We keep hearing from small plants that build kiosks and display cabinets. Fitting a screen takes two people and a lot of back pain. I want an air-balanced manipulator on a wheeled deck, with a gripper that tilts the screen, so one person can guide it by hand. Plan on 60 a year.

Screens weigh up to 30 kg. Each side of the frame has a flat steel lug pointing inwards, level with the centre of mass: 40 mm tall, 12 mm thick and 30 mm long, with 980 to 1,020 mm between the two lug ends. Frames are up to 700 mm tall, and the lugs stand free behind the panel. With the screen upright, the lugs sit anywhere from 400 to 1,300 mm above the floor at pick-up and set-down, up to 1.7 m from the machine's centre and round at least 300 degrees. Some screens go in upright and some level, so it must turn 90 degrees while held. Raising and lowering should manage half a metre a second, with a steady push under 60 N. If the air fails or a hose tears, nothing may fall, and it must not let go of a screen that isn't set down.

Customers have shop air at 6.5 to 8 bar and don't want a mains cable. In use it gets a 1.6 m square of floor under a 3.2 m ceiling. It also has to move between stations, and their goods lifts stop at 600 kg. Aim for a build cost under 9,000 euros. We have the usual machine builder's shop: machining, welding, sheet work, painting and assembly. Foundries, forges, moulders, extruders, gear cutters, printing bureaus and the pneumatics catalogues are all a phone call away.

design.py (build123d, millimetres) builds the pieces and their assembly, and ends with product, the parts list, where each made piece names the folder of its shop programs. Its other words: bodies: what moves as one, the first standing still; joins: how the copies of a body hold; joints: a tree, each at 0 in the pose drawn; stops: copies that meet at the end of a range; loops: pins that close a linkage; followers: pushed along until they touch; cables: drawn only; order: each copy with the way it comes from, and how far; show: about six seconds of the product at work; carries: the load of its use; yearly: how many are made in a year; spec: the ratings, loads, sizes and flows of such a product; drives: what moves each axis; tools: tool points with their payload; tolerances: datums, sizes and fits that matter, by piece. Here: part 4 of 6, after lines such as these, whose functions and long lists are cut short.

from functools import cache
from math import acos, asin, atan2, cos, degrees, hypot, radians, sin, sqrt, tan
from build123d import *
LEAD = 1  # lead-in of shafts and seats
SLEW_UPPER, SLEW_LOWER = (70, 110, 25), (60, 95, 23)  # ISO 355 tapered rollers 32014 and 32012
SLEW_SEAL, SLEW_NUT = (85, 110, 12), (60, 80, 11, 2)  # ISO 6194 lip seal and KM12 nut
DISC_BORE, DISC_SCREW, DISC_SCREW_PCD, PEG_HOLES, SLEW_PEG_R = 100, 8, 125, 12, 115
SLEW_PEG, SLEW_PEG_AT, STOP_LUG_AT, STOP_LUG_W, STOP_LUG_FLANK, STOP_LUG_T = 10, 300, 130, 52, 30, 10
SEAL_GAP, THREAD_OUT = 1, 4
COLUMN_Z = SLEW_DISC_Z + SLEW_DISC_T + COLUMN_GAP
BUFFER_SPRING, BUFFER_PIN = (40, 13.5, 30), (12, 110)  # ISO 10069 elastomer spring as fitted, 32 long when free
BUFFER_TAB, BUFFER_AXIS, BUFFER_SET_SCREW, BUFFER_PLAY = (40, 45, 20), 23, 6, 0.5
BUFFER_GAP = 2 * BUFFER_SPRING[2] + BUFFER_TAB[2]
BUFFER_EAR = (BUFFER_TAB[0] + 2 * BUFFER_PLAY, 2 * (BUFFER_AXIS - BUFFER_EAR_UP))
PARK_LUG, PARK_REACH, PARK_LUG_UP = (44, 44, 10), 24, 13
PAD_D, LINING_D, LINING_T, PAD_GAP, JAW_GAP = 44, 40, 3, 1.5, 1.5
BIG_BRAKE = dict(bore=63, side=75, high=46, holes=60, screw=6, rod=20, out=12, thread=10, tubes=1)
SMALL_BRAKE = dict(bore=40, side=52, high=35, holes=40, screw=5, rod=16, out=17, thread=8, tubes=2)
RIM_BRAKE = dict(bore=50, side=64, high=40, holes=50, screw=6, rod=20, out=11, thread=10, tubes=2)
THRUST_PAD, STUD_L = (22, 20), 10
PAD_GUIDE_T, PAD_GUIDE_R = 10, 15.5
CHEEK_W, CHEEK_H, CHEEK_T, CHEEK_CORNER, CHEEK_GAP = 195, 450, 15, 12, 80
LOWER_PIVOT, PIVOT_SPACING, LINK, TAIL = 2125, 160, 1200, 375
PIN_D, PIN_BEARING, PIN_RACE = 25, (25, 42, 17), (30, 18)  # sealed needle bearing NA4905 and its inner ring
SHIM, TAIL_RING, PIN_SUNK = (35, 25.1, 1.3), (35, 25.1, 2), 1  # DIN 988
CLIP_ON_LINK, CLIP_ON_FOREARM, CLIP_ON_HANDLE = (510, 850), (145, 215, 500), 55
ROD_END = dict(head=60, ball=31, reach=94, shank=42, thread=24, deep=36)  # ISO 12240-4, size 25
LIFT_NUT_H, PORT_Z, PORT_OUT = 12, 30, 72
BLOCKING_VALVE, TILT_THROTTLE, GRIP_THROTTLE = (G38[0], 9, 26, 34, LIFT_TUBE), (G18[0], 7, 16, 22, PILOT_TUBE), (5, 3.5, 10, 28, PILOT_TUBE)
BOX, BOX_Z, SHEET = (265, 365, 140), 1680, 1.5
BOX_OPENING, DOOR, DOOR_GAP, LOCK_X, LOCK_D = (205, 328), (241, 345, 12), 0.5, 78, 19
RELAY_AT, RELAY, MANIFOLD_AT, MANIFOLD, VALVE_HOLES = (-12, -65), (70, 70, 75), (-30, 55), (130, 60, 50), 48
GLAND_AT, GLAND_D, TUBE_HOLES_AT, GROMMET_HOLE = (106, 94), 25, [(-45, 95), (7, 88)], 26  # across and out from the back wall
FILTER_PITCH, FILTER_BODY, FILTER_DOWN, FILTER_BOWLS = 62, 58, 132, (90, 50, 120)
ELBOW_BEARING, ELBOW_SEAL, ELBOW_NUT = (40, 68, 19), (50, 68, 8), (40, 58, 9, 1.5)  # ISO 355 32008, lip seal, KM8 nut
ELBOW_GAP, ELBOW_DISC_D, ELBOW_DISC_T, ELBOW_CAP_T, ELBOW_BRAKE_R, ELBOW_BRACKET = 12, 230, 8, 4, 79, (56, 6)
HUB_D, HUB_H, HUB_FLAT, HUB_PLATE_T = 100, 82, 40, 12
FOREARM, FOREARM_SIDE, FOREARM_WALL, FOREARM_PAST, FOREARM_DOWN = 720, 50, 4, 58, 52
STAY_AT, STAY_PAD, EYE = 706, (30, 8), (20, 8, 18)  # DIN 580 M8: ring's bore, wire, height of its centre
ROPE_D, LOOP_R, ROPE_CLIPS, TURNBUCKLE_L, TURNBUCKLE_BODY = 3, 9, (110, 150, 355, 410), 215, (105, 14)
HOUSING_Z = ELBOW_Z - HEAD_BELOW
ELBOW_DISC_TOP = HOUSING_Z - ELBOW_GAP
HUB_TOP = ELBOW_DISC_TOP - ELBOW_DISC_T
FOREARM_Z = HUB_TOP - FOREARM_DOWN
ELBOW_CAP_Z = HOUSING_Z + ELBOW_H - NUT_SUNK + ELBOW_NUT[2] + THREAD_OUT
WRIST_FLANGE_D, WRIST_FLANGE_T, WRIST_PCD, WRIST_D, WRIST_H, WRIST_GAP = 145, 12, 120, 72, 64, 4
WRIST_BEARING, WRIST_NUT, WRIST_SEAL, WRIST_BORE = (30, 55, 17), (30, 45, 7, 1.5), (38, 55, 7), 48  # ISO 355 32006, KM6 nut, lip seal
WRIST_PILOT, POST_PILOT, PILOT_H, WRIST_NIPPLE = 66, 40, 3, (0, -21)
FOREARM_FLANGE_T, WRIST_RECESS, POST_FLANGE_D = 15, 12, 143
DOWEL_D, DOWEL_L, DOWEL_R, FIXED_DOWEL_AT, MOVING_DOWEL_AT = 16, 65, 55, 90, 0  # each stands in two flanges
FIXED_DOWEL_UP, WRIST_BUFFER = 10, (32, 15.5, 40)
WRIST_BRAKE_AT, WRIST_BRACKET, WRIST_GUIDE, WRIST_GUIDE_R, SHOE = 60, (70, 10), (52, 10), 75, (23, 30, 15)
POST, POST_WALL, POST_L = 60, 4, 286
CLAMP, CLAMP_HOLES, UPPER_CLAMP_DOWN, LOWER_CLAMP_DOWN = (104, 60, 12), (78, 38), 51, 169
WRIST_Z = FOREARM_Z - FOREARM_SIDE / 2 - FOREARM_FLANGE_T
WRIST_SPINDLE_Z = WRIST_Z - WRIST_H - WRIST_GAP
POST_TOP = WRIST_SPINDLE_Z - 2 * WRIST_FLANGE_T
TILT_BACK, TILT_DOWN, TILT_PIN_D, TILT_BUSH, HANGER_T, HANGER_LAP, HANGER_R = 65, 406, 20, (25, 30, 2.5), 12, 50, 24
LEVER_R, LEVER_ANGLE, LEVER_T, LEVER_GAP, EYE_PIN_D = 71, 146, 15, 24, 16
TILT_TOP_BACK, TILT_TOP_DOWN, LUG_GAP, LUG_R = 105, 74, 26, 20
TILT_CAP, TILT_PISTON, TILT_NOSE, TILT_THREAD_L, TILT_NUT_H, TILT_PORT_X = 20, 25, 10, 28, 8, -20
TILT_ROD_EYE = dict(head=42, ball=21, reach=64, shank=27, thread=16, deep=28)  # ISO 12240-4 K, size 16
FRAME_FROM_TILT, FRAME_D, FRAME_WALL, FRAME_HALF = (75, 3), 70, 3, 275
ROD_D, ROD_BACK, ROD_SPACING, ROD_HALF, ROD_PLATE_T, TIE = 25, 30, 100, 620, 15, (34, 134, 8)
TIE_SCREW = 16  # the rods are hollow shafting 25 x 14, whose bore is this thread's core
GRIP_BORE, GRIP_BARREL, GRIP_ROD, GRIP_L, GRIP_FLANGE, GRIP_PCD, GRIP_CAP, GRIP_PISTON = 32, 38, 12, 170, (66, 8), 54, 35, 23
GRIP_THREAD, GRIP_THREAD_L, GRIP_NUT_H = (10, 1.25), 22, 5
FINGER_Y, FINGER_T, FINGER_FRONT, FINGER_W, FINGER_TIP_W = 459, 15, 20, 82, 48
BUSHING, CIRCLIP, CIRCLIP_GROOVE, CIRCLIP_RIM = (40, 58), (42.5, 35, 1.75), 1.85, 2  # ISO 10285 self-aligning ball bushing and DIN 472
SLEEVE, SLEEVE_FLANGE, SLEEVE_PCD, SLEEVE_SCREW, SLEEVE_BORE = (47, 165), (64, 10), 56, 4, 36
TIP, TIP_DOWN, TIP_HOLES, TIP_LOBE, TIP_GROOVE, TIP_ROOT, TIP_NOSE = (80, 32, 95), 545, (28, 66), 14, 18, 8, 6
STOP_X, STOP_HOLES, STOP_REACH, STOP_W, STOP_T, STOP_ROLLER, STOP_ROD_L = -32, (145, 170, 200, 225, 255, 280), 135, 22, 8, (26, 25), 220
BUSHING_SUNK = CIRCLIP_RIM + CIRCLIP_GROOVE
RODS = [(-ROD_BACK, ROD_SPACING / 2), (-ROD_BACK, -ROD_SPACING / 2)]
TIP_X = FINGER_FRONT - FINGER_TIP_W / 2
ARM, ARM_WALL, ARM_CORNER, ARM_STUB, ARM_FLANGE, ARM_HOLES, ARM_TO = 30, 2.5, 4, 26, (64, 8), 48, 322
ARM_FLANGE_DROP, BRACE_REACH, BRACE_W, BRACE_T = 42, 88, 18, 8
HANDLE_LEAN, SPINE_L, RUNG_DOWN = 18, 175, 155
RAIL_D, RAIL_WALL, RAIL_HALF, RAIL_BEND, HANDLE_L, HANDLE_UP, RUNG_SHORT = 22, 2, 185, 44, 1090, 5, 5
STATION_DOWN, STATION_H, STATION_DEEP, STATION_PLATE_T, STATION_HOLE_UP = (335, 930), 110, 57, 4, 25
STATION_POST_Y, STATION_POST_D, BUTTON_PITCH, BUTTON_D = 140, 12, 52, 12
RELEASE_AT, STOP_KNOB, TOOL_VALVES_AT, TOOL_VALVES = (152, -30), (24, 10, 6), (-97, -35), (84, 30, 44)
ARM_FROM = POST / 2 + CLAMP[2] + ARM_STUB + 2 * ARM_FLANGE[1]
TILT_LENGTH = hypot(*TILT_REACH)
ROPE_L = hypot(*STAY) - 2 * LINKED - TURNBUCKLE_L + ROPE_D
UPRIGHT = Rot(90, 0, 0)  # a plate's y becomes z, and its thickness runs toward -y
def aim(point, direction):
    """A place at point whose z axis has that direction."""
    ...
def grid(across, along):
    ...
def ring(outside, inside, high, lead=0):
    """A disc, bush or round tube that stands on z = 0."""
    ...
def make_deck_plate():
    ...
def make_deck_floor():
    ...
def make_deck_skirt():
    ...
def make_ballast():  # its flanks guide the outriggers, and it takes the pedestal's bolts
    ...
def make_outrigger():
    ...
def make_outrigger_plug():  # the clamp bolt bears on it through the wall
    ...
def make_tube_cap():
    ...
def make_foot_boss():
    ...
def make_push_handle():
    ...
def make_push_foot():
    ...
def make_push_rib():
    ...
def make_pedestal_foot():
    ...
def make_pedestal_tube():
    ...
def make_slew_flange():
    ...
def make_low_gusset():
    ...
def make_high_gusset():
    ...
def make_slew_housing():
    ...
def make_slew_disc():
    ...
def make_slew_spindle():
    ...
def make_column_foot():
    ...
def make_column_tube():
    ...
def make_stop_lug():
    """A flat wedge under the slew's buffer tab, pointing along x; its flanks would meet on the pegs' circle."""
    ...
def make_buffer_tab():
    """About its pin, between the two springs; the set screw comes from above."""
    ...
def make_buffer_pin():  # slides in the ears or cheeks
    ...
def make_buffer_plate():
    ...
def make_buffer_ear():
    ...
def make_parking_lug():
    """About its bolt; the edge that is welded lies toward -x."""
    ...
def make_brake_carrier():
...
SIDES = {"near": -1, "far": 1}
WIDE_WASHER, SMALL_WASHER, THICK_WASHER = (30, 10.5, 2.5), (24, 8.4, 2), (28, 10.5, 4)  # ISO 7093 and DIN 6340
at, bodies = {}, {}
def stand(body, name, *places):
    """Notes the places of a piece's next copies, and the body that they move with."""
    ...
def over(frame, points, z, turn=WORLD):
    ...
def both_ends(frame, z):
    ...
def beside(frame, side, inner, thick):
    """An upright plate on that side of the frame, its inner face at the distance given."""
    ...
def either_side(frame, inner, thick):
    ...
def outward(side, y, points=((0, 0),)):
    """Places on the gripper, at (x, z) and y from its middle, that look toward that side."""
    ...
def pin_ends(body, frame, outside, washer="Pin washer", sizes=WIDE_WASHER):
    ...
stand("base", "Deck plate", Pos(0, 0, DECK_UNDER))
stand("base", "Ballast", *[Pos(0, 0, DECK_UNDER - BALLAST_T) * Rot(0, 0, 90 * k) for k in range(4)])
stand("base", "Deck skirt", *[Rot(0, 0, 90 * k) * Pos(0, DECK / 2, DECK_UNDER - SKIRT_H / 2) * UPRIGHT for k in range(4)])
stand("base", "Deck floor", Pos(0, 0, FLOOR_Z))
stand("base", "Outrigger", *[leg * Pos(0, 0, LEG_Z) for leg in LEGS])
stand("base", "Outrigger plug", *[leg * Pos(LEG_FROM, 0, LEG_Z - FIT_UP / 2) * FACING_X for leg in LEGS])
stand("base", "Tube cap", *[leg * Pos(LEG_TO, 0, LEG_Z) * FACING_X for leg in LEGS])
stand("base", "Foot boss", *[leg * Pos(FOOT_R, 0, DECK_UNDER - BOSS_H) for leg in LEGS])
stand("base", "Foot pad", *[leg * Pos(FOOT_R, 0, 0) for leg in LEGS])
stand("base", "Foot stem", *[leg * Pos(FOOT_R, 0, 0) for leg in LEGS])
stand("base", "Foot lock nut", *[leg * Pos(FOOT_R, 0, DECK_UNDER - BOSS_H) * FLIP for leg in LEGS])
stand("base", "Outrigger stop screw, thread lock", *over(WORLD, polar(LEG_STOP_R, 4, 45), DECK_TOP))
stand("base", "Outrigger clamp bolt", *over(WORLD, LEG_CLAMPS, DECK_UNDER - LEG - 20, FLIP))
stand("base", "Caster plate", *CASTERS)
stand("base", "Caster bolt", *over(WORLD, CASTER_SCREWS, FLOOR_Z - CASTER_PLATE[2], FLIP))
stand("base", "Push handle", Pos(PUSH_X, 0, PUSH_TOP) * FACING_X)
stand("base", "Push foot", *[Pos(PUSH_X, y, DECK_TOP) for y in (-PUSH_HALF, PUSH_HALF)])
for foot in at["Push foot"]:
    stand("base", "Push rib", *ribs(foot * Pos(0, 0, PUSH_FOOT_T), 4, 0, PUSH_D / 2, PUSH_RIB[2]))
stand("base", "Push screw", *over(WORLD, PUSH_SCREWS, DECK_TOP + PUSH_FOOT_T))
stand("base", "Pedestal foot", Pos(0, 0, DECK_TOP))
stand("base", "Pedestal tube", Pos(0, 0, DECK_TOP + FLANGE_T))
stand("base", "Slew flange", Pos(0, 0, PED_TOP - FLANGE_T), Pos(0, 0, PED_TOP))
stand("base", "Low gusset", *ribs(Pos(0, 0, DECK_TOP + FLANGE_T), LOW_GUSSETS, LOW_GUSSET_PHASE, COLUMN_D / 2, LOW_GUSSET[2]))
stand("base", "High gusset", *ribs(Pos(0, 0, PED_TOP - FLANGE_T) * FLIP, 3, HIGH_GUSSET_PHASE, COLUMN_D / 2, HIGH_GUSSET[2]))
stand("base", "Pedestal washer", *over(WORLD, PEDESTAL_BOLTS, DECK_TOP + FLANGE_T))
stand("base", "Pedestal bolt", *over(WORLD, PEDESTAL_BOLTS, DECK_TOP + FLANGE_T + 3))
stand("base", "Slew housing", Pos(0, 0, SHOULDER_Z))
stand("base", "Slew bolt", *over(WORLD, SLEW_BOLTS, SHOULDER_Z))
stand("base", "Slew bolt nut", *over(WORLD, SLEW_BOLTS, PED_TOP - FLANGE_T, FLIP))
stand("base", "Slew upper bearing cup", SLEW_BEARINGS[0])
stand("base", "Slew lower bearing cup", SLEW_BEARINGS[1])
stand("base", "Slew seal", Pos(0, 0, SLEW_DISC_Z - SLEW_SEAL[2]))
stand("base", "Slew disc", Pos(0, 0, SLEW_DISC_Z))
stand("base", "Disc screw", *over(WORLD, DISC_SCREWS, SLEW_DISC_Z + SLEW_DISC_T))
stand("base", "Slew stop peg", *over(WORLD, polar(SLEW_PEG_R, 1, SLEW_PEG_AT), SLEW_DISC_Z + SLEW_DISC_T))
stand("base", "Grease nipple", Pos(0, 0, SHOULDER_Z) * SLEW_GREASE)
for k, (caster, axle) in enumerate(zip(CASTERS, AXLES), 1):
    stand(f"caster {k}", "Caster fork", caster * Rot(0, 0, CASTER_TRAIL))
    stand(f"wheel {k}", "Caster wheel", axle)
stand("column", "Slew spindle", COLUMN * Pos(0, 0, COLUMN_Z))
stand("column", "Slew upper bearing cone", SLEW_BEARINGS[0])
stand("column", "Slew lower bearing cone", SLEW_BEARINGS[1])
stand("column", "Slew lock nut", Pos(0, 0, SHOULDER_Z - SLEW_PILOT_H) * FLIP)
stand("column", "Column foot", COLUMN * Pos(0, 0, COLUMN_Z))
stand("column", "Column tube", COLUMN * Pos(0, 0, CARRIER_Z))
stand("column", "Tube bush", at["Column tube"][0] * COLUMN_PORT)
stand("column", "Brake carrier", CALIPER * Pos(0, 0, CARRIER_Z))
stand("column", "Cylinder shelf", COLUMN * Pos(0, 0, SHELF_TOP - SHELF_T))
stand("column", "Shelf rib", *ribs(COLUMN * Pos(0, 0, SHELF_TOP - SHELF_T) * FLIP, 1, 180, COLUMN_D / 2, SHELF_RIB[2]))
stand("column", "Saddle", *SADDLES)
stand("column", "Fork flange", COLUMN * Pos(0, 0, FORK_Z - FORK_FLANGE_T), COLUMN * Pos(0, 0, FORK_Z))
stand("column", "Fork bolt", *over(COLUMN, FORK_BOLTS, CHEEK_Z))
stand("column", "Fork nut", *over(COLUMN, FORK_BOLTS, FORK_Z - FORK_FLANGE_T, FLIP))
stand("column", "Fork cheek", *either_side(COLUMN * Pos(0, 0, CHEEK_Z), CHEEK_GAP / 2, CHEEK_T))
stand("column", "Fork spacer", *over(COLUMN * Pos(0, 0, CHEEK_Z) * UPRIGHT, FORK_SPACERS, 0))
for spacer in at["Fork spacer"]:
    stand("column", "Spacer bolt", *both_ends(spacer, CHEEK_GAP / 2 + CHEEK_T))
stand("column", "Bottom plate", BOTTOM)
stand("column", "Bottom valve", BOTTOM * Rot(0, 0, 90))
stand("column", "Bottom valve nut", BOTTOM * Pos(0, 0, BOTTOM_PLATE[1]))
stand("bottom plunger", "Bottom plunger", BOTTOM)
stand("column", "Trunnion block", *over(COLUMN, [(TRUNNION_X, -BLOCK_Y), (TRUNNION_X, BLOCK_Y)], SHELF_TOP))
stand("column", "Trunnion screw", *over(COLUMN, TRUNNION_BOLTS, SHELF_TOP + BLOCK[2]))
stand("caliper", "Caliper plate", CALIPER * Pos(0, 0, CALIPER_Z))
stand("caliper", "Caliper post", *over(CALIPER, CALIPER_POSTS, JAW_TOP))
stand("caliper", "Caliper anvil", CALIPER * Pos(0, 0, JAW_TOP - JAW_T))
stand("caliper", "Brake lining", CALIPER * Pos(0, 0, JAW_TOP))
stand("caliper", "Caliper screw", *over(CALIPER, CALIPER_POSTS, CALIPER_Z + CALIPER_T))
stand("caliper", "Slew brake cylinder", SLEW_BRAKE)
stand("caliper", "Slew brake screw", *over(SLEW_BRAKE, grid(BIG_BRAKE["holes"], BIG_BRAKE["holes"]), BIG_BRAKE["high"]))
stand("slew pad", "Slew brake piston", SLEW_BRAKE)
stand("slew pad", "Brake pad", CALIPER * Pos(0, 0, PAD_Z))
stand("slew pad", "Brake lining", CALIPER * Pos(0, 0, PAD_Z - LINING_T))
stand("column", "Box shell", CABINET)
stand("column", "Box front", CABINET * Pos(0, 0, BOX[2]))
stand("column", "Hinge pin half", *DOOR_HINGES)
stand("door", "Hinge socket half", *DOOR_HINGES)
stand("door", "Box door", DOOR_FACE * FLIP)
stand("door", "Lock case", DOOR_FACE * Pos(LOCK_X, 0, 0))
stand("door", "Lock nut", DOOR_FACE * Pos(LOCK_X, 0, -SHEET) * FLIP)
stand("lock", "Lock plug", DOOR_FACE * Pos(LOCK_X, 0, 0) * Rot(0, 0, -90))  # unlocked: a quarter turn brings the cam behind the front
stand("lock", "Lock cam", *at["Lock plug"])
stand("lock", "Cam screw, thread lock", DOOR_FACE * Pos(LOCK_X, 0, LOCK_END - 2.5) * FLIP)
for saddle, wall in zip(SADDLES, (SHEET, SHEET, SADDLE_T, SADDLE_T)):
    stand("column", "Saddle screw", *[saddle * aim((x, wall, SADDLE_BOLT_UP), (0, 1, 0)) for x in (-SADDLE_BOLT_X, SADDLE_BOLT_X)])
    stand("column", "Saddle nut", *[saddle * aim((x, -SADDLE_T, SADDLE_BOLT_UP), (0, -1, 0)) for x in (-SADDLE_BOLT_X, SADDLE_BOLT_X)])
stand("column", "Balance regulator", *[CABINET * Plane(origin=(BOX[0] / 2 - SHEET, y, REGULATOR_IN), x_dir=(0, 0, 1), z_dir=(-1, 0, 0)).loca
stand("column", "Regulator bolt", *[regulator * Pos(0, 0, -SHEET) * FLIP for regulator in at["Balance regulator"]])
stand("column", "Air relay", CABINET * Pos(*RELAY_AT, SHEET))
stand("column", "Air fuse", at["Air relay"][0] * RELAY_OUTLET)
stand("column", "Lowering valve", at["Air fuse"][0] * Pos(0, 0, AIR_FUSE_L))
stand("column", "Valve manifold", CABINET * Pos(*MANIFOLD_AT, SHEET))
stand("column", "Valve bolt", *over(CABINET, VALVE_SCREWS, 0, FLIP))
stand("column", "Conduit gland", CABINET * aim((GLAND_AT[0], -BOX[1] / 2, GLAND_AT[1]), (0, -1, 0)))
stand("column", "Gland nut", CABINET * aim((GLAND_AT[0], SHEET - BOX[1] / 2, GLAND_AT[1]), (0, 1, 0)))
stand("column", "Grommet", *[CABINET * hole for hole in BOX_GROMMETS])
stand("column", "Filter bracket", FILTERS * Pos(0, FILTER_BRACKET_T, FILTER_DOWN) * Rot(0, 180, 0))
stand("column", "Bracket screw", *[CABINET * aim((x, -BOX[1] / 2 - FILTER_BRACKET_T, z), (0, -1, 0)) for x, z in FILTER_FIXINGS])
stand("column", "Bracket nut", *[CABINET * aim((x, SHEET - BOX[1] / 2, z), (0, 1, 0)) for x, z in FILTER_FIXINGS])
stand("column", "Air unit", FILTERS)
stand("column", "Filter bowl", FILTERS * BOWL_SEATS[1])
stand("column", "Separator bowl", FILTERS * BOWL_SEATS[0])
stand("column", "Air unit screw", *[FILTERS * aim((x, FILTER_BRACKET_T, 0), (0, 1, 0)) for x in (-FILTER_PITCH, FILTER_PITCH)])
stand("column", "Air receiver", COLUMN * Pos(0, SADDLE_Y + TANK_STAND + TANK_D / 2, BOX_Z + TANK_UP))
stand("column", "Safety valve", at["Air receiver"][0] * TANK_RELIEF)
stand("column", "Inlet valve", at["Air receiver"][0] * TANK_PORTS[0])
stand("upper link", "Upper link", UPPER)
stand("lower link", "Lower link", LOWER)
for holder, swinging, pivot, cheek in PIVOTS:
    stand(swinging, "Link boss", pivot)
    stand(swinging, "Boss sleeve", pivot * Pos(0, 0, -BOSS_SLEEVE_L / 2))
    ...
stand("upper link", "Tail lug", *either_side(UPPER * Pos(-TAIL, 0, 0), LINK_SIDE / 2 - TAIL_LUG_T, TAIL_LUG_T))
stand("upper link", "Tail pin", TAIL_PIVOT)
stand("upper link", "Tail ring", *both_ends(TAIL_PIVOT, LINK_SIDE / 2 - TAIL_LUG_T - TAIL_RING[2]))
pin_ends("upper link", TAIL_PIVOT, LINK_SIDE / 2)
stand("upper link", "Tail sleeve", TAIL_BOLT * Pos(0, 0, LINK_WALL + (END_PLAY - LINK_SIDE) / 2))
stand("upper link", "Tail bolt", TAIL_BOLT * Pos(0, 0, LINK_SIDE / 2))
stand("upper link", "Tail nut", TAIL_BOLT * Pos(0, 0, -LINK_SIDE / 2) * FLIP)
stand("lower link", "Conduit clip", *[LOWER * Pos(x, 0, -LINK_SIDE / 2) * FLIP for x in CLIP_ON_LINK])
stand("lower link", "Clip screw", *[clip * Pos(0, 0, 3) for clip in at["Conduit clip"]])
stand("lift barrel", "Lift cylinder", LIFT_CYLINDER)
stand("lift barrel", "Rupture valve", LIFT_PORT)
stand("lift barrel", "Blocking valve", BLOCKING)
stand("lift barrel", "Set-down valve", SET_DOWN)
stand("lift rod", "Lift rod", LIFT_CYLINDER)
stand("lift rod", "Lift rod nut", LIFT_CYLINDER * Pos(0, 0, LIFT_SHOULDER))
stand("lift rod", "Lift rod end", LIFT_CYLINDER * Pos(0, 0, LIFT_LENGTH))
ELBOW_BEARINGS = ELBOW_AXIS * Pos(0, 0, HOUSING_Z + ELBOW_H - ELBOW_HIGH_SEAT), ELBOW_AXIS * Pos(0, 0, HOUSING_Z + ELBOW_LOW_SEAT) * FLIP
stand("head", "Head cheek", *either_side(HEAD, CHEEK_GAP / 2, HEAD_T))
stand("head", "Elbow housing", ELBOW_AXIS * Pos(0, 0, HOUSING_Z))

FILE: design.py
stand("head", "Head spacer", HEAD * Pos(0, CHEEK_GAP / 2, PIVOT_SPACING / 2) * UPRIGHT)
stand("head", "Pad guide", ELBOW_AXIS * Pos(0, 0, HOUSING_Z - PAD_GUIDE_T))
stand("head", "Grease nipple", at["Elbow housing"][0] * ELBOW_GREASE)
stand("head", "Elbow bearing cup", *ELBOW_BEARINGS)
stand("head", "Elbow seal", ELBOW_AXIS * Pos(0, 0, HOUSING_Z + ELBOW_SEAL[2]) * FLIP)
stand("head", "Elbow bracket", ELBOW_BRAKE * Pos(-ELBOW_BRAKE_R, 0, -ELBOW_BRACKET[1]))
stand("head", "Small brake screw", *over(ELBOW_BRAKE, SMALL_BRAKE_SCREWS, SMALL_BRAKE["high"]))
stand("head", "Small brake cylinder", ELBOW_BRAKE)
stand("elbow pad", "Small brake piston", ELBOW_BRAKE)
stand("elbow pad", "Thrust pad", ELBOW_BRAKE * Pos(0, 0, -SMALL_BRAKE["out"]) * FLIP)

# buffered stops and parking bolts of slew and elbow; each stop is drawn at rest between its springs, as part of its carrier
stand("column", "Stop lug", COLUMN * Pos(0, 0, COLUMN_Z) * Rot(0, 0, STOP_LUG_AT))
stand("column", "Buffer plate", BUFFERS["column"] * Plane(origin=(-BUFFER_EAR[0] / 2, 0, 0), x_dir=(0, 0, 1), z_dir=(-1, 0, 0)).location)
stand("column", "Buffer ear", *both_ends(BUFFERS["column"], BUFFER_GAP / 2))
stand("head", "Stop bar", HEAD * Pos(ELBOW_BUFFER[0], 0, ELBOW_BUFFER[1] - BUFFER_AXIS - STOP_LUG_T))
for body, buffer in BUFFERS.items():
    stand(body, "Buffer tab", buffer * Pos(0, 0, -BUFFER_TAB[2] / 2))
    stand(body, "Buffer pin", buffer * Pos(0, 0, -BUFFER_PIN[1] / 2))
    stand(body, "Buffer spring", *both_ends(buffer, BUFFER_TAB[2] / 2))
    stand(body, "Buffer set screw, thread lock", buffer * aim((0, BUFFER_TAB[1] - BUFFER_AXIS, 0), (0, 1, 0)))
for holder, moving, park in PARKS:
    stand(holder, "Parking lug", park * Pos(0, 0, -PARK_LUG[2]))
    stand(holder, "Parking body", park)
    stand(moving, "Parking bolt", park)

# forearm and stay
stand("forearm", "Elbow spindle", FORE * Pos(0, 0, ELBOW_DISC_TOP))
stand("forearm", "Elbow bearing cone", *ELBOW_BEARINGS)
stand("forearm", "Elbow lock nut", ELBOW_BEARINGS[0] * Pos(0, 0, ELBOW_BEARING[2]))
stand("forearm", "Elbow cap", FORE * Pos(0, 0, ELBOW_CAP_Z))
stand("forearm", "Elbow disc", FORE * Pos(0, 0, HUB_TOP))
stand("forearm", "Disc screw", *over(FORE, HUB_SCREWS, ELBOW_DISC_TOP))

stand("forearm", "Elbow stop peg", *over(FORE, [ELBOW_PEGS[0], ELBOW_PEGS[-1]], ELBOW_DISC_TOP))
stand("forearm", "Forearm hub", FORE * Pos(0, 0, HUB_TOP - HUB_H))
stand("forearm", "Hub plate", FORE * Pos(0, 0, HUB_TOP - HUB_H - HUB_PLATE_T))
stand("forearm", "Hub bolt, thread lock", FORE * Pos(0, 0, HUB_TOP - HUB_H - HUB_PLATE_T) * FLIP)
stand("forearm", "Forearm", FORE * Pos(0, 0, FOREARM_Z))
stand("forearm", "Tube cap", FORE * Pos(FOREARM + FOREARM_PAST, 0, FOREARM_Z) * FACING_X)
stand("forearm", "Stay pad", FORE * Pos(STAY_AT, 0, FOREARM_Z + FOREARM_SIDE / 2))
stand("forearm", "Eye bolt", FORE * Pos(0, 0, ELBOW_CAP_Z + ELBOW_CAP_T), at["Stay pad"][0] * Pos(0, 0, STAY_PAD[1]))
stand("forearm", "Stay rope", ROPE)
stand("forearm", "Rope clip", *[ROPE * Pos(x, 0, 0) * turn for x, turn in zip(ROPE_CLIPS, (WORLD, WORLD, FLIP, FLIP))])
stand("forearm", "Turnbuckle", ROPE * Pos(ROPE_L - ROPE_D, 0, 0))
stand("forearm", "Conduit clip", *[FORE * Pos(x, 0, FOREARM_Z - FOREARM_SIDE / 2) * FLIP for x in CLIP_ON_FOREARM])
stand("forearm", "Clip screw", *[clip * Pos(0, 0, 3) for clip in at["Conduit clip"][2:]])

# wrist
WRIST_BEARINGS = WRIST_AXIS * Pos(0, 0, WRIST_Z + PILOT_H - WRIST_HIGH_SEAT), WRIST_AXIS * Pos(0, 0, WRIST_Z - WRIST_H + WRIST_LOW_SEAT) * FLIP
stand("forearm", "Forearm flange", WRIST_AXIS * Pos(0, 0, WRIST_Z))
stand("forearm", "Wrist bracket", WRIST_BRAKE * Pos(0, 0, -WRIST_BRACKET[1]))
stand("forearm", "Shoe guide", WRIST_BRAKE * Pos(0, 0, WRIST_GUIDE_R - WRIST_BRAKE_R))
stand("forearm", "Wrist brake cylinder", WRIST_BRAKE * Rot(0, 0, 180))
stand("forearm", "Wrist brake screw", *over(WRIST_BRAKE, RIM_BRAKE_SCREWS, RIM_BRAKE["high"]))
stand("wrist pad", "Wrist brake piston", *at["Wrist brake cylinder"])
stand("wrist pad", "Shoe stud, thread lock", WRIST_BRAKE * Pos(0, 0, -STUD_L - RIM_BRAKE["out"]) * FLIP)
stand("wrist pad", "Brake shoe", WRIST_AXIS * Rot(0, 0, WRIST_BRAKE_AT) * Pos(PAD_GAP, 0, WRIST_Z - WRIST_BRAKE_DOWN - SHOE[2] / 2))
stand("forearm", "Wrist housing", WRIST_AXIS * Pos(0, 0, WRIST_Z))
stand("forearm", "Wrist bearing cup", *WRIST_BEARINGS)
stand("forearm", "Wrist seal", WRIST_AXIS * Pos(0, 0, WRIST_Z - WRIST_H + WRIST_SEAL[2]) * FLIP)
stand("forearm", "Grease nipple", at["Wrist housing"][0] * WRIST_GREASE)
stand("forearm", "Stop dowel", WRIST_AXIS * Pos(*FIXED_DOWEL, WRIST_Z + FIXED_DOWEL_UP - DOWEL_L))
stand("forearm", "Wrist buffer", WRIST_AXIS * Pos(*FIXED_DOWEL, WRIST_Z - WRIST_FLANGE_T - SEAL_GAP - WRIST_BUFFER[2]))
for body, frame, joint_face, upper in (("forearm", WRIST_AXIS, WRIST_Z, FOREARM_FLANGE_T), ("post", TOOL, POST_TOP + WRIST_FLANGE_T, WRIST_FLANGE_T)):
    stand(body, "Wrist screw", *over(frame, WRIST_BOLTS, joint_face + upper))
    stand(body, "Wrist nut", *over(frame, WRIST_BOLTS, joint_face - WRIST_FLANGE_T, FLIP))
stand("post", "Wrist spindle", TOOL * Pos(0, 0, WRIST_SPINDLE_Z))
stand("post", "Wrist bearing cone", *WRIST_BEARINGS)
stand("post", "Wrist lock nut", WRIST_BEARINGS[0] * Pos(0, 0, WRIST_BEARING[2]))
stand("post", "Stop dowel", TOOL * Pos(*MOVING_DOWEL, POST_TOP))

# post, tilt cylinder and handle; at 15 N m on its screws a clamp holds three times the cylinder's pull
CLAMPS = [TOOL * Pos(0, 0, POST_TOP - down) * FACING_X for down in (UPPER_CLAMP_DOWN, LOWER_CLAMP_DOWN)]
stand("post", "Post flange", TOOL * Pos(0, 0, POST_TOP))
stand("post", "Post", TOOL * Pos(0, 0, POST_TOP) * Rot(0, 90, 0))
stand("post", "Hanger", *either_side(TILT, POST / 2, HANGER_T))
stand("post", "Tilt pin", TILT * UPRIGHT)
pin_ends("post", TILT * UPRIGHT, POST / 2 + HANGER_T)
for clamp in CLAMPS:
    stand("post", "Front clamp", clamp * Pos(0, 0, POST / 2))
    stand("post", "Rear clamp", clamp * Pos(0, 0, -POST / 2 - CLAMP[2]))
    stand("post", "Clamp screw", *over(clamp, grid(*CLAMP_HOLES), POST / 2 + CLAMP[2]))
stand("post", "Cylinder lug", *either_side(TILT_TOP, LUG_GAP / 2, LEVER_T))
stand("post", "Cylinder pin", TILT_TOP * UPRIGHT)
pin_ends("post", TILT_TOP * UPRIGHT, LUG_GAP / 2 + LEVER_T)
stand("frame", "Eye pin", LEVER * UPRIGHT)
stand("frame", "Eye pin washer", *both_ends(LEVER * UPRIGHT, LEVER_GAP / 2 + LEVER_T))
stand("frame", "Eye pin bolt, thread lock", *both_ends(LEVER * UPRIGHT, LEVER_GAP / 2 + LEVER_T + SMALL_WASHER[2]))
stand("tilt barrel", "Tilt cylinder", TILT_CYLINDER)
stand("tilt barrel", "Tilt throttle", *[TILT_CYLINDER * port for port in TILT_PORTS])
stand("tilt rod", "Tilt rod", TILT_CYLINDER)
stand("tilt rod", "Tilt rod nut", TILT_CYLINDER * Pos(0, 0, TILT_NUT_Z) * FLIP)
stand("tilt rod", "Tilt rod eye", TILT_CYLINDER * Pos(0, 0, -TILT_LENGTH) * FLIP)
stand("post", "Arm stub", TOOL * Pos(POST / 2 + CLAMP[2], 0, POST_TOP - LOWER_CLAMP_DOWN))
stand("post", "Stub flange", CLAMPS[1] * Pos(0, 0, ARM_FROM - 2 * ARM_FLANGE[1]))
stand("post", "Arm flange", CLAMPS[1] * Pos(0, 0, ARM_FROM - ARM_FLANGE[1]))
stand("post", "Arm screw", *over(CLAMPS[1], ARM_SCREWS, ARM_FROM))
stand("post", "Arm brace", TOOL * Pos(ARM_FROM, BRACE_T / 2, POST_TOP - LOWER_CLAMP_DOWN - ARM / 2) * UPRIGHT)
stand("post", "Handle arm", TOOL * Pos(ARM_TO, 0, POST_TOP - LOWER_CLAMP_DOWN))
stand("post", "Conduit clip", at["Handle arm"][0] * Pos(-CLIP_ON_HANDLE, -ARM / 2, 0) * UPRIGHT)
stand("post", "Clip screw", at["Conduit clip"][-1] * Pos(0, 0, 3))
stand("post", "Handle spine", HANDLE * Plane(origin=(0, 0, 0), x_dir=(0, 0, 1), z_dir=(1, 0, 0)).location)
stand("post", "Handle bow", LADDER, LADDER * Pos(0, -HANDLE_L) * Rot(0, 0, 180))
stand("post", "Handle rung", LADDER * Pos(0, -RUNG_DOWN) * UPRIGHT)
stand("post", "Upper station", STATIONS[0])
stand("post", "Lower station", STATIONS[1])
stand("post", "Tool valves", STATIONS[0] * Pos(*TOOL_VALVES_AT, SHEET))
stand("post", "Tool valve screw", *over(STATIONS[0], TOOL_VALVE_SCREWS, 0, FLIP))
for station, walls in zip(STATIONS, ((1, -1), (1,))):
    stand("post", "Grommet", *[station * aim((0, wall * STATION_H / 2, STATION_HOLE_UP), (0, wall, 0)) for wall in walls])
    stand("post", "Station post", *over(station, STATION_POSTS, (STATION_DEEP + SHEET) / 2))
    stand("post", "Station plate", station * Pos(0, 0, STATION_DEEP))
    stand("post", "Push button", *over(station, BUTTONS[::2], STATION_DEEP))
    stand("post", "Tilt selector", *over(station, BUTTONS[1:2], STATION_DEEP))
    stand("post", "Stop valve", *over(station, BUTTONS[-1:], STATION_DEEP))
    stand("post", "Stop knob", at["Stop valve"][-1] * Pos(0, 0, STATION_PLATE_T + STOP_KNOB[2]))
    stand("post", "Release button", *over(station, RELEASES, SHEET, FLIP))
    stand("post", "Release nut", *over(station, RELEASES, 0, FLIP))
    stand("post", "Station screw", *over(station, STATION_POSTS, 0, FLIP), *over(station, STATION_POSTS, STATION_DEEP + STATION_PLATE_T))

# gripper
stand("frame", "Frame tube", GRIP)
stand("frame", "Tilt lever", *either_side(GRIP, LEVER_GAP / 2, LEVER_T))
stand("frame", "Tilt bush", *both_ends(TILT * UPRIGHT, LEVER_GAP / 2 + LEVER_T))
stand("frame", "Rod plate", *either_side(GRIP, FRAME_HALF, ROD_PLATE_T))
stand("frame", "Guide rod", *outward(-1, 0, RODS))
stand("frame", "Rod tie", *either_side(GRIP * Pos(-ROD_BACK, 0, 0), ROD_HALF, TIE[2]))
for name, side in SIDES.items():
    finger, plate_face, outer_face = f"{name} finger", FRAME_HALF + ROD_PLATE_T, FINGER_Y + FINGER_T
    stand("frame", "Rod set screw, thread lock", *[GRIP * aim((x - ROD_PLATE_R, side * (FRAME_HALF + ROD_PLATE_T / 2), z), (-1, 0, 0)) for x, z in RODS])
    stand("frame", "Tie screw, thread lock", *outward(side, ROD_HALF + TIE[2], RODS))
    stand("frame", "Grip cylinder", *outward(side, plate_face))
    stand("frame", "Grip cylinder screw", *outward(side, plate_face + GRIP_FLANGE[1], GRIP_SCREWS))
    for fitting, port in zip(("Grip throttle", "Grip check valve"), GRIP_PORTS):
        stand("frame", fitting, GRIP * Plane(origin=(port.position.X, side * (plate_face + port.position.Z), 0), x_dir=(0, 0, 1), z_dir=(1, 0, 0)).location)
    stand(finger, "Grip rod", *outward(side, plate_face))
    stand(finger, "Rod coupler", *outward(side, plate_face + COUPLER_Z))
    stand(finger, "Grip rod nut", *[outward(side, y)[0] * FLIP for y in (plate_face + COUPLER_Z, FINGER_Y)])
    stand(finger, "Finger", beside(GRIP, side, FINGER_Y, FINGER_T))
    for flange_face in outward(side, outer_face + SLEEVE_FLANGE[1], RODS):
        middle = flange_face * Pos(0, 0, -SLEEVE[1] / 2)
        stand(finger, "Bushing sleeve", flange_face * FLIP)
        stand(finger, "Linear bushing", *both_ends(middle, SLEEVE[1] / 2 - BUSHING_SUNK - BUSHING[1]))
        stand(finger, "Circlip", *both_ends(middle, SLEEVE[1] / 2 - BUSHING_SUNK))
    stand(finger, "Bushing screw", *outward(side, outer_face + SLEEVE_FLANGE[1], BUSHING_SCREWS))
    stand(finger, "Tip block", GRIP * Pos(TIP_X, side * outer_face, TIP[2] / 2 - TIP_DOWN) * Rot(0, 0, 90 + 90 * side) * FLIP)
    stand(finger, "Tip screw", *[place * FLIP for place in outward(side, FINGER_Y, TIP_SCREWS)])
    stand(finger, "Part valve", GRIP * Plane(origin=(TIP_X, side * FINGER_Y, -TIP_DOWN), x_dir=(-side, 0, 0), z_dir=(0, -side, 0)).location)
    stand(finger, "Stop arm", beside(GRIP * Pos(STOP_X, 0, -STOP_HOLES[0]), side, FINGER_Y - STOP_T, STOP_T))
    stand(finger, "Stop arm screw", *outward(side, outer_face, [(STOP_X, -STOP_HOLES[0]), (STOP_X, -STOP_HOLES[2])]))
    stand(finger, "Stop rod", *outward(side, FINGER_Y, [(STOP_X + STOP_REACH, -STOP_HOLES[0])]))
    stand(finger, "Stop roller", at["Stop rod"][-1] * Pos(0, 0, -STOP_T) * FLIP)


def copies(name, piece):
    return [place * piece for place in at[name]]


if __name__ == "__main__":
    assembly = Compound(children=[
        *copies("Deck plate", make_deck_plate()),  # Deck plate
        *copies("Deck floor", make_deck_floor()),  # Deck floor
        *copies("Deck skirt", make_deck_skirt()),  # Deck skirt
        *copies("Ballast", make_ballast()),  # Ballast
        *copies("Outrigger", make_outrigger()),  # Outrigger
        *copies("Outrigger plug", make_outrigger_plug()),  # Outrigger plug
        *copies("Tube cap", make_tube_cap()),  # Tube cap
        *copies("Foot boss", make_foot_boss()),  # Foot boss
        *copies("Push handle", make_push_handle()),  # Push handle
        *copies("Push foot", make_push_foot()),  # Push foot
        *copies("Push rib", make_push_rib()),  # Push rib
        *copies("Pedestal foot", make_pedestal_foot()),  # Pedestal foot
        *copies("Pedestal tube", make_pedestal_tube()),  # Pedestal tube
        *copies("Slew flange", make_slew_flange()),  # Slew flange
        *copies("Low gusset", make_low_gusset()),  # Low gusset
        *copies("High gusset", make_high_gusset()),  # High gusset
        *copies("Slew housing", make_slew_housing()),  # Slew housing
        *copies("Slew disc", make_slew_disc()),  # Slew disc
        *copies("Slew spindle", make_slew_spindle()),  # Slew spindle
        *copies("Column foot", make_column_foot()),  # Column foot
        *copies("Column tube", make_column_tube()),  # Column tube
        *copies("Stop lug", make_stop_lug()),  # Stop lug
        *copies("Buffer tab", make_buffer_tab()),  # Buffer tab
        *copies("Buffer pin", make_buffer_pin()),  # Buffer pin
        *copies("Buffer plate", make_buffer_plate()),  # Buffer plate
        *copies("Buffer ear", make_buffer_ear()),  # Buffer ear
        *copies("Parking lug", make_parking_lug()),  # Parking lug
        *copies("Brake carrier", make_brake_carrier()),  # Brake carrier
        *copies("Caliper plate", make_caliper_plate()),  # Caliper plate
        *copies("Caliper anvil", make_caliper_anvil()),  # Caliper anvil
        *copies("Caliper post", make_caliper_post()),  # Caliper post
        *copies("Brake pad", make_brake_pad()),  # Brake pad
        *copies("Brake lining", make_brake_lining()),  # Brake lining
        *copies("Fork flange", make_fork_flange()),  # Fork flange
        *copies("Fork cheek", make_fork_cheek()),  # Fork cheek
        *copies("Fork spacer", make_fork_spacer()),  # Fork spacer
        *copies("Upper link", make_upper_link()),  # Upper link
        *copies("Lower link", make_lower_link()),  # Lower link
        *copies("Link boss", make_link_boss()),  # Link boss
        *copies("Boss sleeve", make_boss_sleeve()),  # Boss sleeve
        *copies("Tail lug", make_tail_lug()),  # Tail lug
        *copies("Tail sleeve", make_tail_sleeve()),  # Tail sleeve
        *copies("Fork pin", make_fork_pin()),  # Fork pin
        *copies("Head pin", make_head_pin()),  # Head pin
        *copies("Tail pin", make_tail_pin()),  # Tail pin
        *copies("Pin sleeve", make_pin_sleeve()),  # Pin sleeve
        *copies("Cylinder shelf", make_cylinder_shelf()),  # Cylinder shelf
        *copies("Shelf rib", make_shelf_rib()),  # Shelf rib
        *copies("Saddle", make_saddle()),  # Saddle
        *copies("Box shell", make_box_shell()),  # Box shell
        *copies("Box front", make_box_front()),  # Box front
        *copies("Box door", make_box_door()),  # Box door
        *copies("Filter bracket", make_filter_bracket()),  # Filter bracket
        *copies("Head cheek", make_head_cheek()),  # Head cheek
        *copies("Head spacer", make_head_spacer()),  # Head spacer
        *copies("Stop bar", make_stop_bar()),  # Stop bar
        *copies("Pad guide", make_pad_guide()),  # Pad guide
        *copies("Elbow housing", make_elbow_housing()),  # Elbow housing
        *copies("Elbow bracket", make_elbow_bracket()),  # Elbow bracket
        *copies("Elbow spindle", make_elbow_spindle()),  # Elbow spindle
        *copies("Elbow cap", make_elbow_cap()),  # Elbow cap
        *copies("Elbow disc", make_elbow_disc()),  # Elbow disc
        *copies("Forearm hub", make_forearm_hub()),  # Forearm hub
        *copies("Hub plate", make_hub_plate()),  # Hub plate
        *copies("Forearm", make_forearm()),  # Forearm
        *copies("Stay pad", make_stay_pad()),  # Stay pad
        *copies("Forearm flange", make_forearm_flange()),  # Forearm flange
        *copies("Wrist bracket", make_wrist_bracket()),  # Wrist bracket
        *copies("Shoe guide", make_shoe_guide()),  # Shoe guide
        *copies("Brake shoe", make_brake_shoe()),  # Brake shoe
        *copies("Wrist housing", make_wrist_housing()),  # Wrist housing
        *copies("Wrist spindle", make_wrist_spindle()),  # Wrist spindle
        *copies("Post flange", make_post_flange()),  # Post flange

        *copies("Post", make_post()),  # Post
        *copies("Hanger", make_hanger()),  # Hanger
        *copies("Front clamp", make_front_clamp()),  # Front clamp
        *copies("Rear clamp", make_rear_clamp()),  # Rear clamp
        *copies("Cylinder lug", make_cylinder_lug()),  # Cylinder lug
        *copies("Tilt pin", make_tilt_pin()),  # Tilt pin
        *copies("Eye pin", make_eye_pin()),  # Eye pin
        *copies("Cylinder pin", make_cylinder_pin()),  # Cylinder pin
        *copies("Frame tube", make_frame_tube()),  # Frame tube
        *copies("Tilt lever", make_tilt_lever()),  # Tilt lever
        *copies("Rod plate", make_rod_plate()),  # Rod plate
        *copies("Guide rod", make_guide_rod()),  # Guide rod
        *copies("Rod tie", make_rod_tie()),  # Rod tie
        *copies("Finger", make_finger()),  # Finger
        *copies("Bushing sleeve", make_bushing_sleeve()),  # Bushing sleeve
        *copies("Tip block", make_tip_block()),  # Tip block
        *copies("Stop arm", make_stop_arm()),  # Stop arm
        *copies("Stop roller", make_stop_roller()),  # Stop roller
        *copies("Arm stub", make_arm_stub()),  # Arm stub
        *copies("Stub flange", make_stub_flange()),  # Stub flange
        *copies("Arm flange", make_arm_flange()),  # Arm flange
        *copies("Handle arm", make_handle_arm()),  # Handle arm
        *copies("Handle spine", make_handle_spine()),  # Handle spine
        *copies("Handle bow", make_handle_bow()),  # Handle bow
        *copies("Handle rung", make_handle_rung()),  # Handle rung
        *copies("Upper station", make_upper_station()),  # Upper station
        *copies("Lower station", make_lower_station()),  # Lower station
        *copies("Station plate", make_station_plate()),  # Station plate
        *copies("Station post", make_station_post()),  # Station post
        *copies("Thrust washer", make_thrust_washer()),  # Thrust washer
        *copies("Bottom plate", make_bottom_plate()),  # Bottom plate
        *copies("Arm brace", make_arm_brace()),  # Arm brace
        *copies("Foot pad", make_foot_pad()),  # Foot pad
        *copies("Foot stem", make_foot_stem()),  # Foot stem
        *copies("Foot lock nut", hexagon(30, 10, 20)),  # Foot lock nut
        *copies("Outrigger stop screw, thread lock", set_screw(10, 16)),  # Outrigger stop screw, thread lock
        *copies("Outrigger clamp bolt", hex_bolt(10, 20)),  # Outrigger clamp bolt
        *copies("Caster plate", make_caster_plate()),  # Caster plate
        *copies("Caster fork", make_caster_fork()),  # Caster fork
        *copies("Caster wheel", make_caster_wheel()),  # Caster wheel
        *copies("Caster bolt", hex_bolt(8, 12)),  # Caster bolt
        *copies("Push screw", cap_screw(8, 16)),  # Push screw
        *copies("Pedestal washer", ring(30, 17, 3)),  # Pedestal washer
        *copies("Pedestal bolt", cap_screw(16, 55)),  # Pedestal bolt
        *copies("Slew bolt", cap_screw(12, 45)),  # Slew bolt
        *copies("Slew bolt nut", nut(12)),  # Slew bolt nut
        *copies("Slew upper bearing cup", bearing_cup(*SLEW_UPPER)),  # Slew upper bearing cup
        *copies("Slew upper bearing cone", bearing_cone(*SLEW_UPPER)),  # Slew upper bearing cone
        *copies("Slew lower bearing cup", bearing_cup(*SLEW_LOWER)),  # Slew lower bearing cup
        *copies("Slew lower bearing cone", bearing_cone(*SLEW_LOWER)),  # Slew lower bearing cone
        *copies("Slew seal", lip_seal(*SLEW_SEAL)),  # Slew seal
        *copies("Slew lock nut", lock_nut(*SLEW_NUT)),  # Slew lock nut
        *copies("Disc screw", sunk_screw(DISC_SCREW, 20)),  # Disc screw
        *copies("Slew stop peg", cap_screw(10, 10)),  # Slew stop peg
        *copies("Elbow stop peg", cap_screw(8, 10)),  # Elbow stop peg
        *copies("Buffer spring", ring(*BUFFER_SPRING)),  # Buffer spring
        *copies("Buffer set screw, thread lock", set_screw(BUFFER_SET_SCREW, 16)),  # Buffer set screw, thread lock
        *copies("Parking body", make_parking_body()),  # Parking body
        *copies("Parking bolt", make_parking_bolt()),  # Parking bolt
        *copies("Grease nipple", make_grease_nipple()),  # Grease nipple
        *copies("Caliper screw", cap_screw(10, 60)),  # Caliper screw
        *copies("Slew brake cylinder", short_cylinder(**BIG_BRAKE)),  # Slew brake cylinder
        *copies("Slew brake piston", short_piston(**BIG_BRAKE)),  # Slew brake piston
        *copies("Slew brake screw", cap_screw(6, 55)),  # Slew brake screw
        *copies("Fork bolt", hex_bolt(10, 35)),  # Fork bolt
        *copies("Fork nut", nut(10)),  # Fork nut
        *copies("Spacer bolt", hex_bolt(10, 30)),  # Spacer bolt
        *copies("Trunnion block", make_trunnion_block()),  # Trunnion block
        *copies("Trunnion screw", cap_screw(10, 60)),  # Trunnion screw
        *copies("Pivot bearing outer ring", make_pivot_outer_ring()),  # Pivot bearing outer ring
        *copies("Pivot bearing inner ring", make_pivot_inner_ring()),  # Pivot bearing inner ring
        *copies("Tail ring", ring(*TAIL_RING)),  # Tail ring
        *copies("Pivot shim", ring(*SHIM)),  # Pivot shim
        *copies("Pivot washer", ring(*THICK_WASHER)),  # Pivot washer
        *copies("Pin washer", ring(*WIDE_WASHER)),  # Pin washer
        *copies("Pin bolt, thread lock", hex_bolt(10, 20)),  # Pin bolt, thread lock
        *copies("Tail bolt", cap_screw(12, 75)),  # Tail bolt
        *copies("Tail nut", nut(12)),  # Tail nut
        *copies("Lift cylinder", make_lift_cylinder()),  # Lift cylinder
        *copies("Lift rod", make_lift_rod()),  # Lift rod
        *copies("Lift rod nut", hexagon(36, LIFT_NUT_H, 24)),  # Lift rod nut
        *copies("Lift rod end", rod_eye(PIN_D, **ROD_END)),  # Lift rod end
        *copies("Blocking valve", make_blocking_valve()),  # Blocking valve
        *copies("Rupture valve", make_rupture_valve()),  # Rupture valve
        *copies("Set-down valve", make_set_down_valve()),  # Set-down valve
        *copies("Bottom valve", make_bottom_valve()),  # Bottom valve
        *copies("Bottom plunger", make_bottom_plunger()),  # Bottom plunger
        *copies("Bottom valve nut", hexagon(16, 3, BUTTON_D)),  # Bottom valve nut
        *copies("Tube bush", make_tube_bush()),  # Tube bush
        *copies("Hinge pin half", make_hinge_pin_half()),  # Hinge pin half
        *copies("Hinge socket half", make_hinge_socket_half()),  # Hinge socket half
        *copies("Lock case", make_lock_case()),  # Lock case
        *copies("Lock plug", make_lock_plug()),  # Lock plug
        *copies("Lock cam", make_lock_cam()),  # Lock cam
        *copies("Cam screw, thread lock", button_screw(5, 10)),  # Cam screw, thread lock
        *copies("Lock nut", hexagon(24, 4, LOCK_D)),  # Lock nut
        *copies("Saddle screw", cap_screw(8, 16)),  # Saddle screw
        *copies("Saddle nut", nut(8)),  # Saddle nut
        *copies("Balance regulator", make_regulator()),  # Balance regulator
        *copies("Regulator bolt", hex_bolt(8, 12)),  # Regulator bolt
        *copies("Air relay", make_relay()),  # Air relay
        *copies("Air fuse", make_air_fuse()),  # Air fuse
        *copies("Lowering valve", make_lowering_valve()),  # Lowering valve
        *copies("Valve manifold", make_manifold()),  # Valve manifold
        *copies("Valve bolt", hex_bolt(6, 12)),  # Valve bolt
        *copies("Conduit gland", make_conduit_gland()),  # Conduit gland
        *copies("Gland nut", hexagon(32, 6, GLAND_D)),  # Gland nut
        *copies("Grommet", make_grommet()),  # Grommet
        *copies("Bracket screw", cap_screw(8, 16)),  # Bracket screw
        *copies("Bracket nut", nut(8)),  # Bracket nut
        *copies("Air unit", make_air_unit()),  # Air unit
        *copies("Filter bowl", bowl(FILTER_BOWLS[2])),  # Filter bowl
        *copies("Separator bowl", bowl(FILTER_BOWLS[0])),  # Separator bowl
        *copies("Air unit screw", button_screw(6, 12)),  # Air unit screw
        *copies("Air receiver", make_receiver()),  # Air receiver
        *copies("Safety valve", make_safety_valve()),  # Safety valve
        *copies("Inlet valve", make_inlet_valve()),  # Inlet valve
        *copies("Conduit clip", make_conduit_clip()),  # Conduit clip
        *copies("Clip screw", button_screw(4, 8)),  # Clip screw
        *copies("Elbow bearing cup", bearing_cup(*ELBOW_BEARING)),  # Elbow bearing cup
        *copies("Elbow bearing cone", bearing_cone(*ELBOW_BEARING)),  # Elbow bearing cone
        *copies("Elbow seal", lip_seal(*ELBOW_SEAL)),  # Elbow seal
        *copies("Elbow lock nut", lock_nut(*ELBOW_NUT)),  # Elbow lock nut
        *copies("Small brake cylinder", short_cylinder(**SMALL_BRAKE)),  # Small brake cylinder
        *copies("Small brake piston", short_piston(**SMALL_BRAKE)),  # Small brake piston
        *copies("Thrust pad", make_thrust_pad()),  # Thrust pad
        *copies("Small brake screw", cap_screw(5, 40)),  # Small brake screw
        *copies("Hub bolt, thread lock", hex_bolt(16, 40)),  # Hub bolt, thread lock
        *copies("Eye bolt", make_eye_bolt()),  # Eye bolt
        *copies("Stay rope", make_stay_rope()),  # Stay rope
        *copies("Rope clip", make_rope_clip()),  # Rope clip
        *copies("Turnbuckle", make_turnbuckle()),  # Turnbuckle
        *copies("Wrist brake cylinder", short_cylinder(**RIM_BRAKE)),  # Wrist brake cylinder
        *copies("Wrist brake piston", short_piston(**RIM_BRAKE)),  # Wrist brake piston
        *copies("Wrist brake screw", cap_screw(6, 50)),  # Wrist brake screw
        *copies("Shoe stud, thread lock", set_screw(10, 2 * STUD_L)),  # Shoe stud, thread lock
        *copies("Wrist bearing cup", bearing_cup(*WRIST_BEARING)),  # Wrist bearing cup
        *copies("Wrist bearing cone", bearing_cone(*WRIST_BEARING)),  # Wrist bearing cone
        *copies("Wrist seal", lip_seal(*WRIST_SEAL)),  # Wrist seal
        *copies("Wrist lock nut", lock_nut(*WRIST_NUT)),  # Wrist lock nut
        *copies("Stop dowel", ring(DOWEL_D, 0, DOWEL_L, LEAD)),  # Stop dowel
        *copies("Wrist buffer", ring(*WRIST_BUFFER)),  # Wrist buffer
        *copies("Wrist screw", cap_screw(8, 35)),  # Wrist screw
        *copies("Wrist nut", nut(8)),  # Wrist nut
        *copies("Clamp screw", cap_screw(8, 80)),  # Clamp screw
        *copies("Eye pin washer", ring(*SMALL_WASHER)),  # Eye pin washer
        *copies("Eye pin bolt, thread lock", hex_bolt(8, 16)),  # Eye pin bolt, thread lock
        *copies("Tilt cylinder", make_tilt_cylinder()),  # Tilt cylinder
        *copies("Tilt throttle", piloted_fitting(TILT_THROTTLE)),  # Tilt throttle
        *copies("Tilt rod", make_tilt_rod()),  # Tilt rod
        *copies("Tilt rod nut", hexagon(24, TILT_NUT_H, 16)),  # Tilt rod nut
        *copies("Tilt rod eye", rod_eye(EYE_PIN_D, **TILT_ROD_EYE)),  # Tilt rod eye
        *copies("Tilt bush", make_tilt_bush()),  # Tilt bush
        *copies("Arm screw", cap_screw(6, 16)),  # Arm screw
        *copies("Push button", make_push_button()),  # Push button
        *copies("Tilt selector", make_tilt_selector()),  # Tilt selector
        *copies("Release button", make_push_button()),  # Release button
        *copies("Release nut", hexagon(16, 3, BUTTON_D)),  # Release nut
        *copies("Stop valve", make_stop_valve()),  # Stop valve
        *copies("Stop knob", make_stop_knob()),  # Stop knob
        *copies("Tool valves", make_tool_valves()),  # Tool valves
        *copies("Tool valve screw", button_screw(5, 10)),  # Tool valve screw
        *copies("Station screw", button_screw(5, 10)),  # Station screw
        *copies("Rod set screw, thread lock", set_screw(8, 12)),  # Rod set screw, thread lock
        *copies("Tie screw, thread lock", cap_screw(TIE_SCREW, 25)),  # Tie screw, thread lock
        *copies("Grip cylinder", make_grip_cylinder()),  # Grip cylinder
        *copies("Grip throttle", elbow_fitting(*GRIP_THROTTLE)),  # Grip throttle
        *copies("Grip check valve", piloted_fitting(GRIP_THROTTLE)),  # Grip check valve
        *copies("Grip rod", make_grip_rod()),  # Grip rod
        *copies("Rod coupler", make_rod_coupler()),  # Rod coupler
        *copies("Grip rod nut", hexagon(16, GRIP_NUT_H, GRIP_THREAD[0])),  # Grip rod nut
        *copies("Grip cylinder screw", cap_screw(5, 20)),  # Grip cylinder screw
        *copies("Linear bushing", make_linear_bushing()),  # Linear bushing
        *copies("Circlip", make_circlip()),  # Circlip
        *copies("Bushing screw", cap_screw(SLEEVE_SCREW, 20)),  # Bushing screw
        *copies("Tip screw", cap_screw(6, 30)),  # Tip screw
        *copies("Part valve", make_part_valve()),  # Part valve
        *copies("Stop arm screw", cap_screw(6, 25)),  # Stop arm screw
        *copies("Stop rod", make_stop_rod()),  # Stop rod
    ])

# ================================================================ parts list
S235, S355, C45, DC01, ACETAL, ALUMINIUM = "mild steel S235", "structural steel S355", "steel C45", "steel DC01", "acetal (POM)", "aluminium 6061-T6"
PAINT, BOX_PAINT, BUSHING_PAINT, CREAM = "#e2ddcf paint", "#cbc7b8 paint", "#5c554e paint", "#efe8d8 plastic"
BEARING_STEEL = "bearing steel 100Cr6"
BLACK, ZINC, RUBBER, BLACK_PLASTIC, BRASS = "blackened steel", "zinc steel", "black rubber", "#1c1c1e plastic", "brass CW617N"
FOOT, CASTER, LOCK = "levelling foot M20 x 180, pad 90", "swivel castor 125 with brake pedal, polyurethane on iron, 250 kg", "quarter-turn cam lock 19"
PIVOT_BEARING = "sealed needle roller bearing NA4905-2RS, 25 x 42 x 17"
LIFT_UNIT = "low-friction air cylinder with head trunnions and end cushions, bore 100, rod 25, stroke 375, 10 bar"
TILT_UNIT = "compact air cylinder ISO 21287 with spherical rear eye MP6, bore 100, rod 25, stroke 100, 10 bar"
GRIP_UNIT = "round air cylinder with front flange, bore 32, stroke 75, 10 bar"
BIG_CYLINDER = "short-stroke air cylinder with spring return, bore 63, stroke 5, 10 bar"
SMALL_CYLINDER = "short-stroke air cylinder, bore 40, stroke 5, 10 bar"
RIM_CYLINDER = "short-stroke air cylinder, bore 50, stroke 5, 10 bar"
AIR_UNIT = "air preparation unit G3/8: filter, regulator with gauge, mist separator, 10 bar"
MANIFOLD_UNIT = "air-logic manifold with piloted valves, a detented load memory valve, a threshold valve with its own sensing port and a bleed jet, 8 bar"
BOTTOM_UNIT = "plunger valve 3/2, normally open, spring return, stroke 7, M12 x 1, 8 bar"
BUTTON = "push-button bleed valve 2/2, normally shut, M12 x 1, 8 bar"
PLUNGER = "spring-loaded index plunger with locking rest position, pin 12, M20 x 1.5"


def made(folder, material, finish=PAINT):
    return {"folder": folder, "material": material, "finish": finish}


def standard(name, finish):
    return {"bought": name, "finish": finish}


def unit(name, finish, grams, *threads, material=S235):
    return {"bought": name, "finish": finish, "material": material, "grams": grams, **({"threads": list(threads)} if threads else {})}


def thread(is_male, size, pitch, start, end):
    return {"male": is_male, "d": size, "pitch": pitch, "from": list(start), "to": list(end)}


def male(size, pitch, start, end):
    return thread(True, size, pitch, (0, 0, start), (0, 0, end))


def female(size, pitch, start, end):
    return thread(False, size, pitch, (0, 0, start), (0, 0, end))


def port_threads(size, pitch, deep, ports):
    return [thread(False, size, pitch, point(port), point(port * Pos(0, 0, -deep))) for port in ports]


def point(place):
    return [round(value, 3) for value in place.position]


def way(place, local=(0, 0, 1)):
    return [round(value, 6) for value in (place * Pos(*local)).position - place.position]


valve_threads = port_threads(6, 1, 12, [Pos(side * VALVE_HOLES / 2, 0, 0) * FLIP for side in (-1, 1)])
tool_valve_threads = port_threads(5, 0.8, 10, [Pos(side * VALVE_HOLES / 2, 0, 0) * FLIP for side in (-1, 1)])
button_thread, stem_thread = male(BUTTON_D, 1, 0, STATION_PLATE_T + 1), male(6, 1, STATION_PLATE_T + 4, STATION_PLATE_T + 12)
air_unit_threads = port_threads(6, 1, 12, [aim((side * FILTER_PITCH, 0, 0), (0, 1, 0)) for side in (-1, 1)])
air_unit_threads += port_threads(BOWL_NECK[0], 1.5, BOWL_NECK[1] + 2, [seat * FLIP for seat in BOWL_SEATS])

pieces = {
    "Deck plate": made("deck_plate", S235),
    "Deck floor": made("deck_floor", S235),
    "Deck skirt": made("deck_skirt", S235),
    "Ballast": made("ballast", S235),
    "Outrigger": made("outrigger", S355),
    "Outrigger plug": made("outrigger_plug", S235),
    "Tube cap": made("tube_cap", S235),
    "Foot boss": made("foot_boss", S235),
    "Push handle": made("push_handle", S235),
    "Push foot": made("push_foot", S235),
    "Push rib": made("push_rib", S235),
    "Pedestal foot": made("pedestal_foot", S235),
    "Pedestal tube": made("pedestal_tube", S235),
    "Slew flange": made("slew_flange", S235),
    "Low gusset": made("low_gusset", S235),
    "High gusset": made("high_gusset", S235),
    "Slew housing": made("slew_housing", S355),
    "Slew disc": made("slew_disc", S235),
    "Slew spindle": made("slew_spindle", S355),
    "Column foot": made("column_foot", S355),
    "Column tube": made("column_tube", S355),
    "Stop lug": made("stop_lug", S355),
    "Buffer tab": made("buffer_tab", S355),
    "Buffer pin": made("buffer_pin", C45, BLACK),
    "Buffer plate": made("buffer_plate", S235),
    "Buffer ear": made("buffer_ear", S235),
    "Parking lug": made("parking_lug", S235),
    "Brake carrier": made("brake_carrier", S235),
    "Caliper plate": made("caliper_plate", S235),
    "Caliper anvil": made("caliper_anvil", S235),
    "Caliper post": made("caliper_post", C45, ZINC),
    "Brake pad": made("brake_pad", C45, BLACK),
    "Brake lining": made("brake_lining", "phenolic laminate", "#3a322c plastic"),
    "Fork flange": made("fork_flange", S235),
    "Fork cheek": made("fork_cheek", S355),
    "Fork spacer": made("fork_spacer", S235),
    "Upper link": made("upper_link", S355),
    "Lower link": made("lower_link", S355),
    "Link boss": made("link_boss", S355),
    "Boss sleeve": made("boss_sleeve", S235, BLACK),
    "Tail lug": made("tail_lug", S355),
    "Tail sleeve": made("tail_sleeve", S235, ZINC),
    "Fork pin": made("fork_pin", C45, BLACK),
    "Head pin": made("head_pin", C45, BLACK),
    "Tail pin": made("tail_pin", C45, BLACK),
    "Pin sleeve": made("pin_sleeve", S235, BLACK),
    "Cylinder shelf": made("cylinder_shelf", S355),
    "Shelf rib": made("shelf_rib", S235),
    "Saddle": made("saddle", S235),
    "Box shell": made("box_shell", DC01, BOX_PAINT),
    "Box front": made("box_front", DC01, BOX_PAINT),
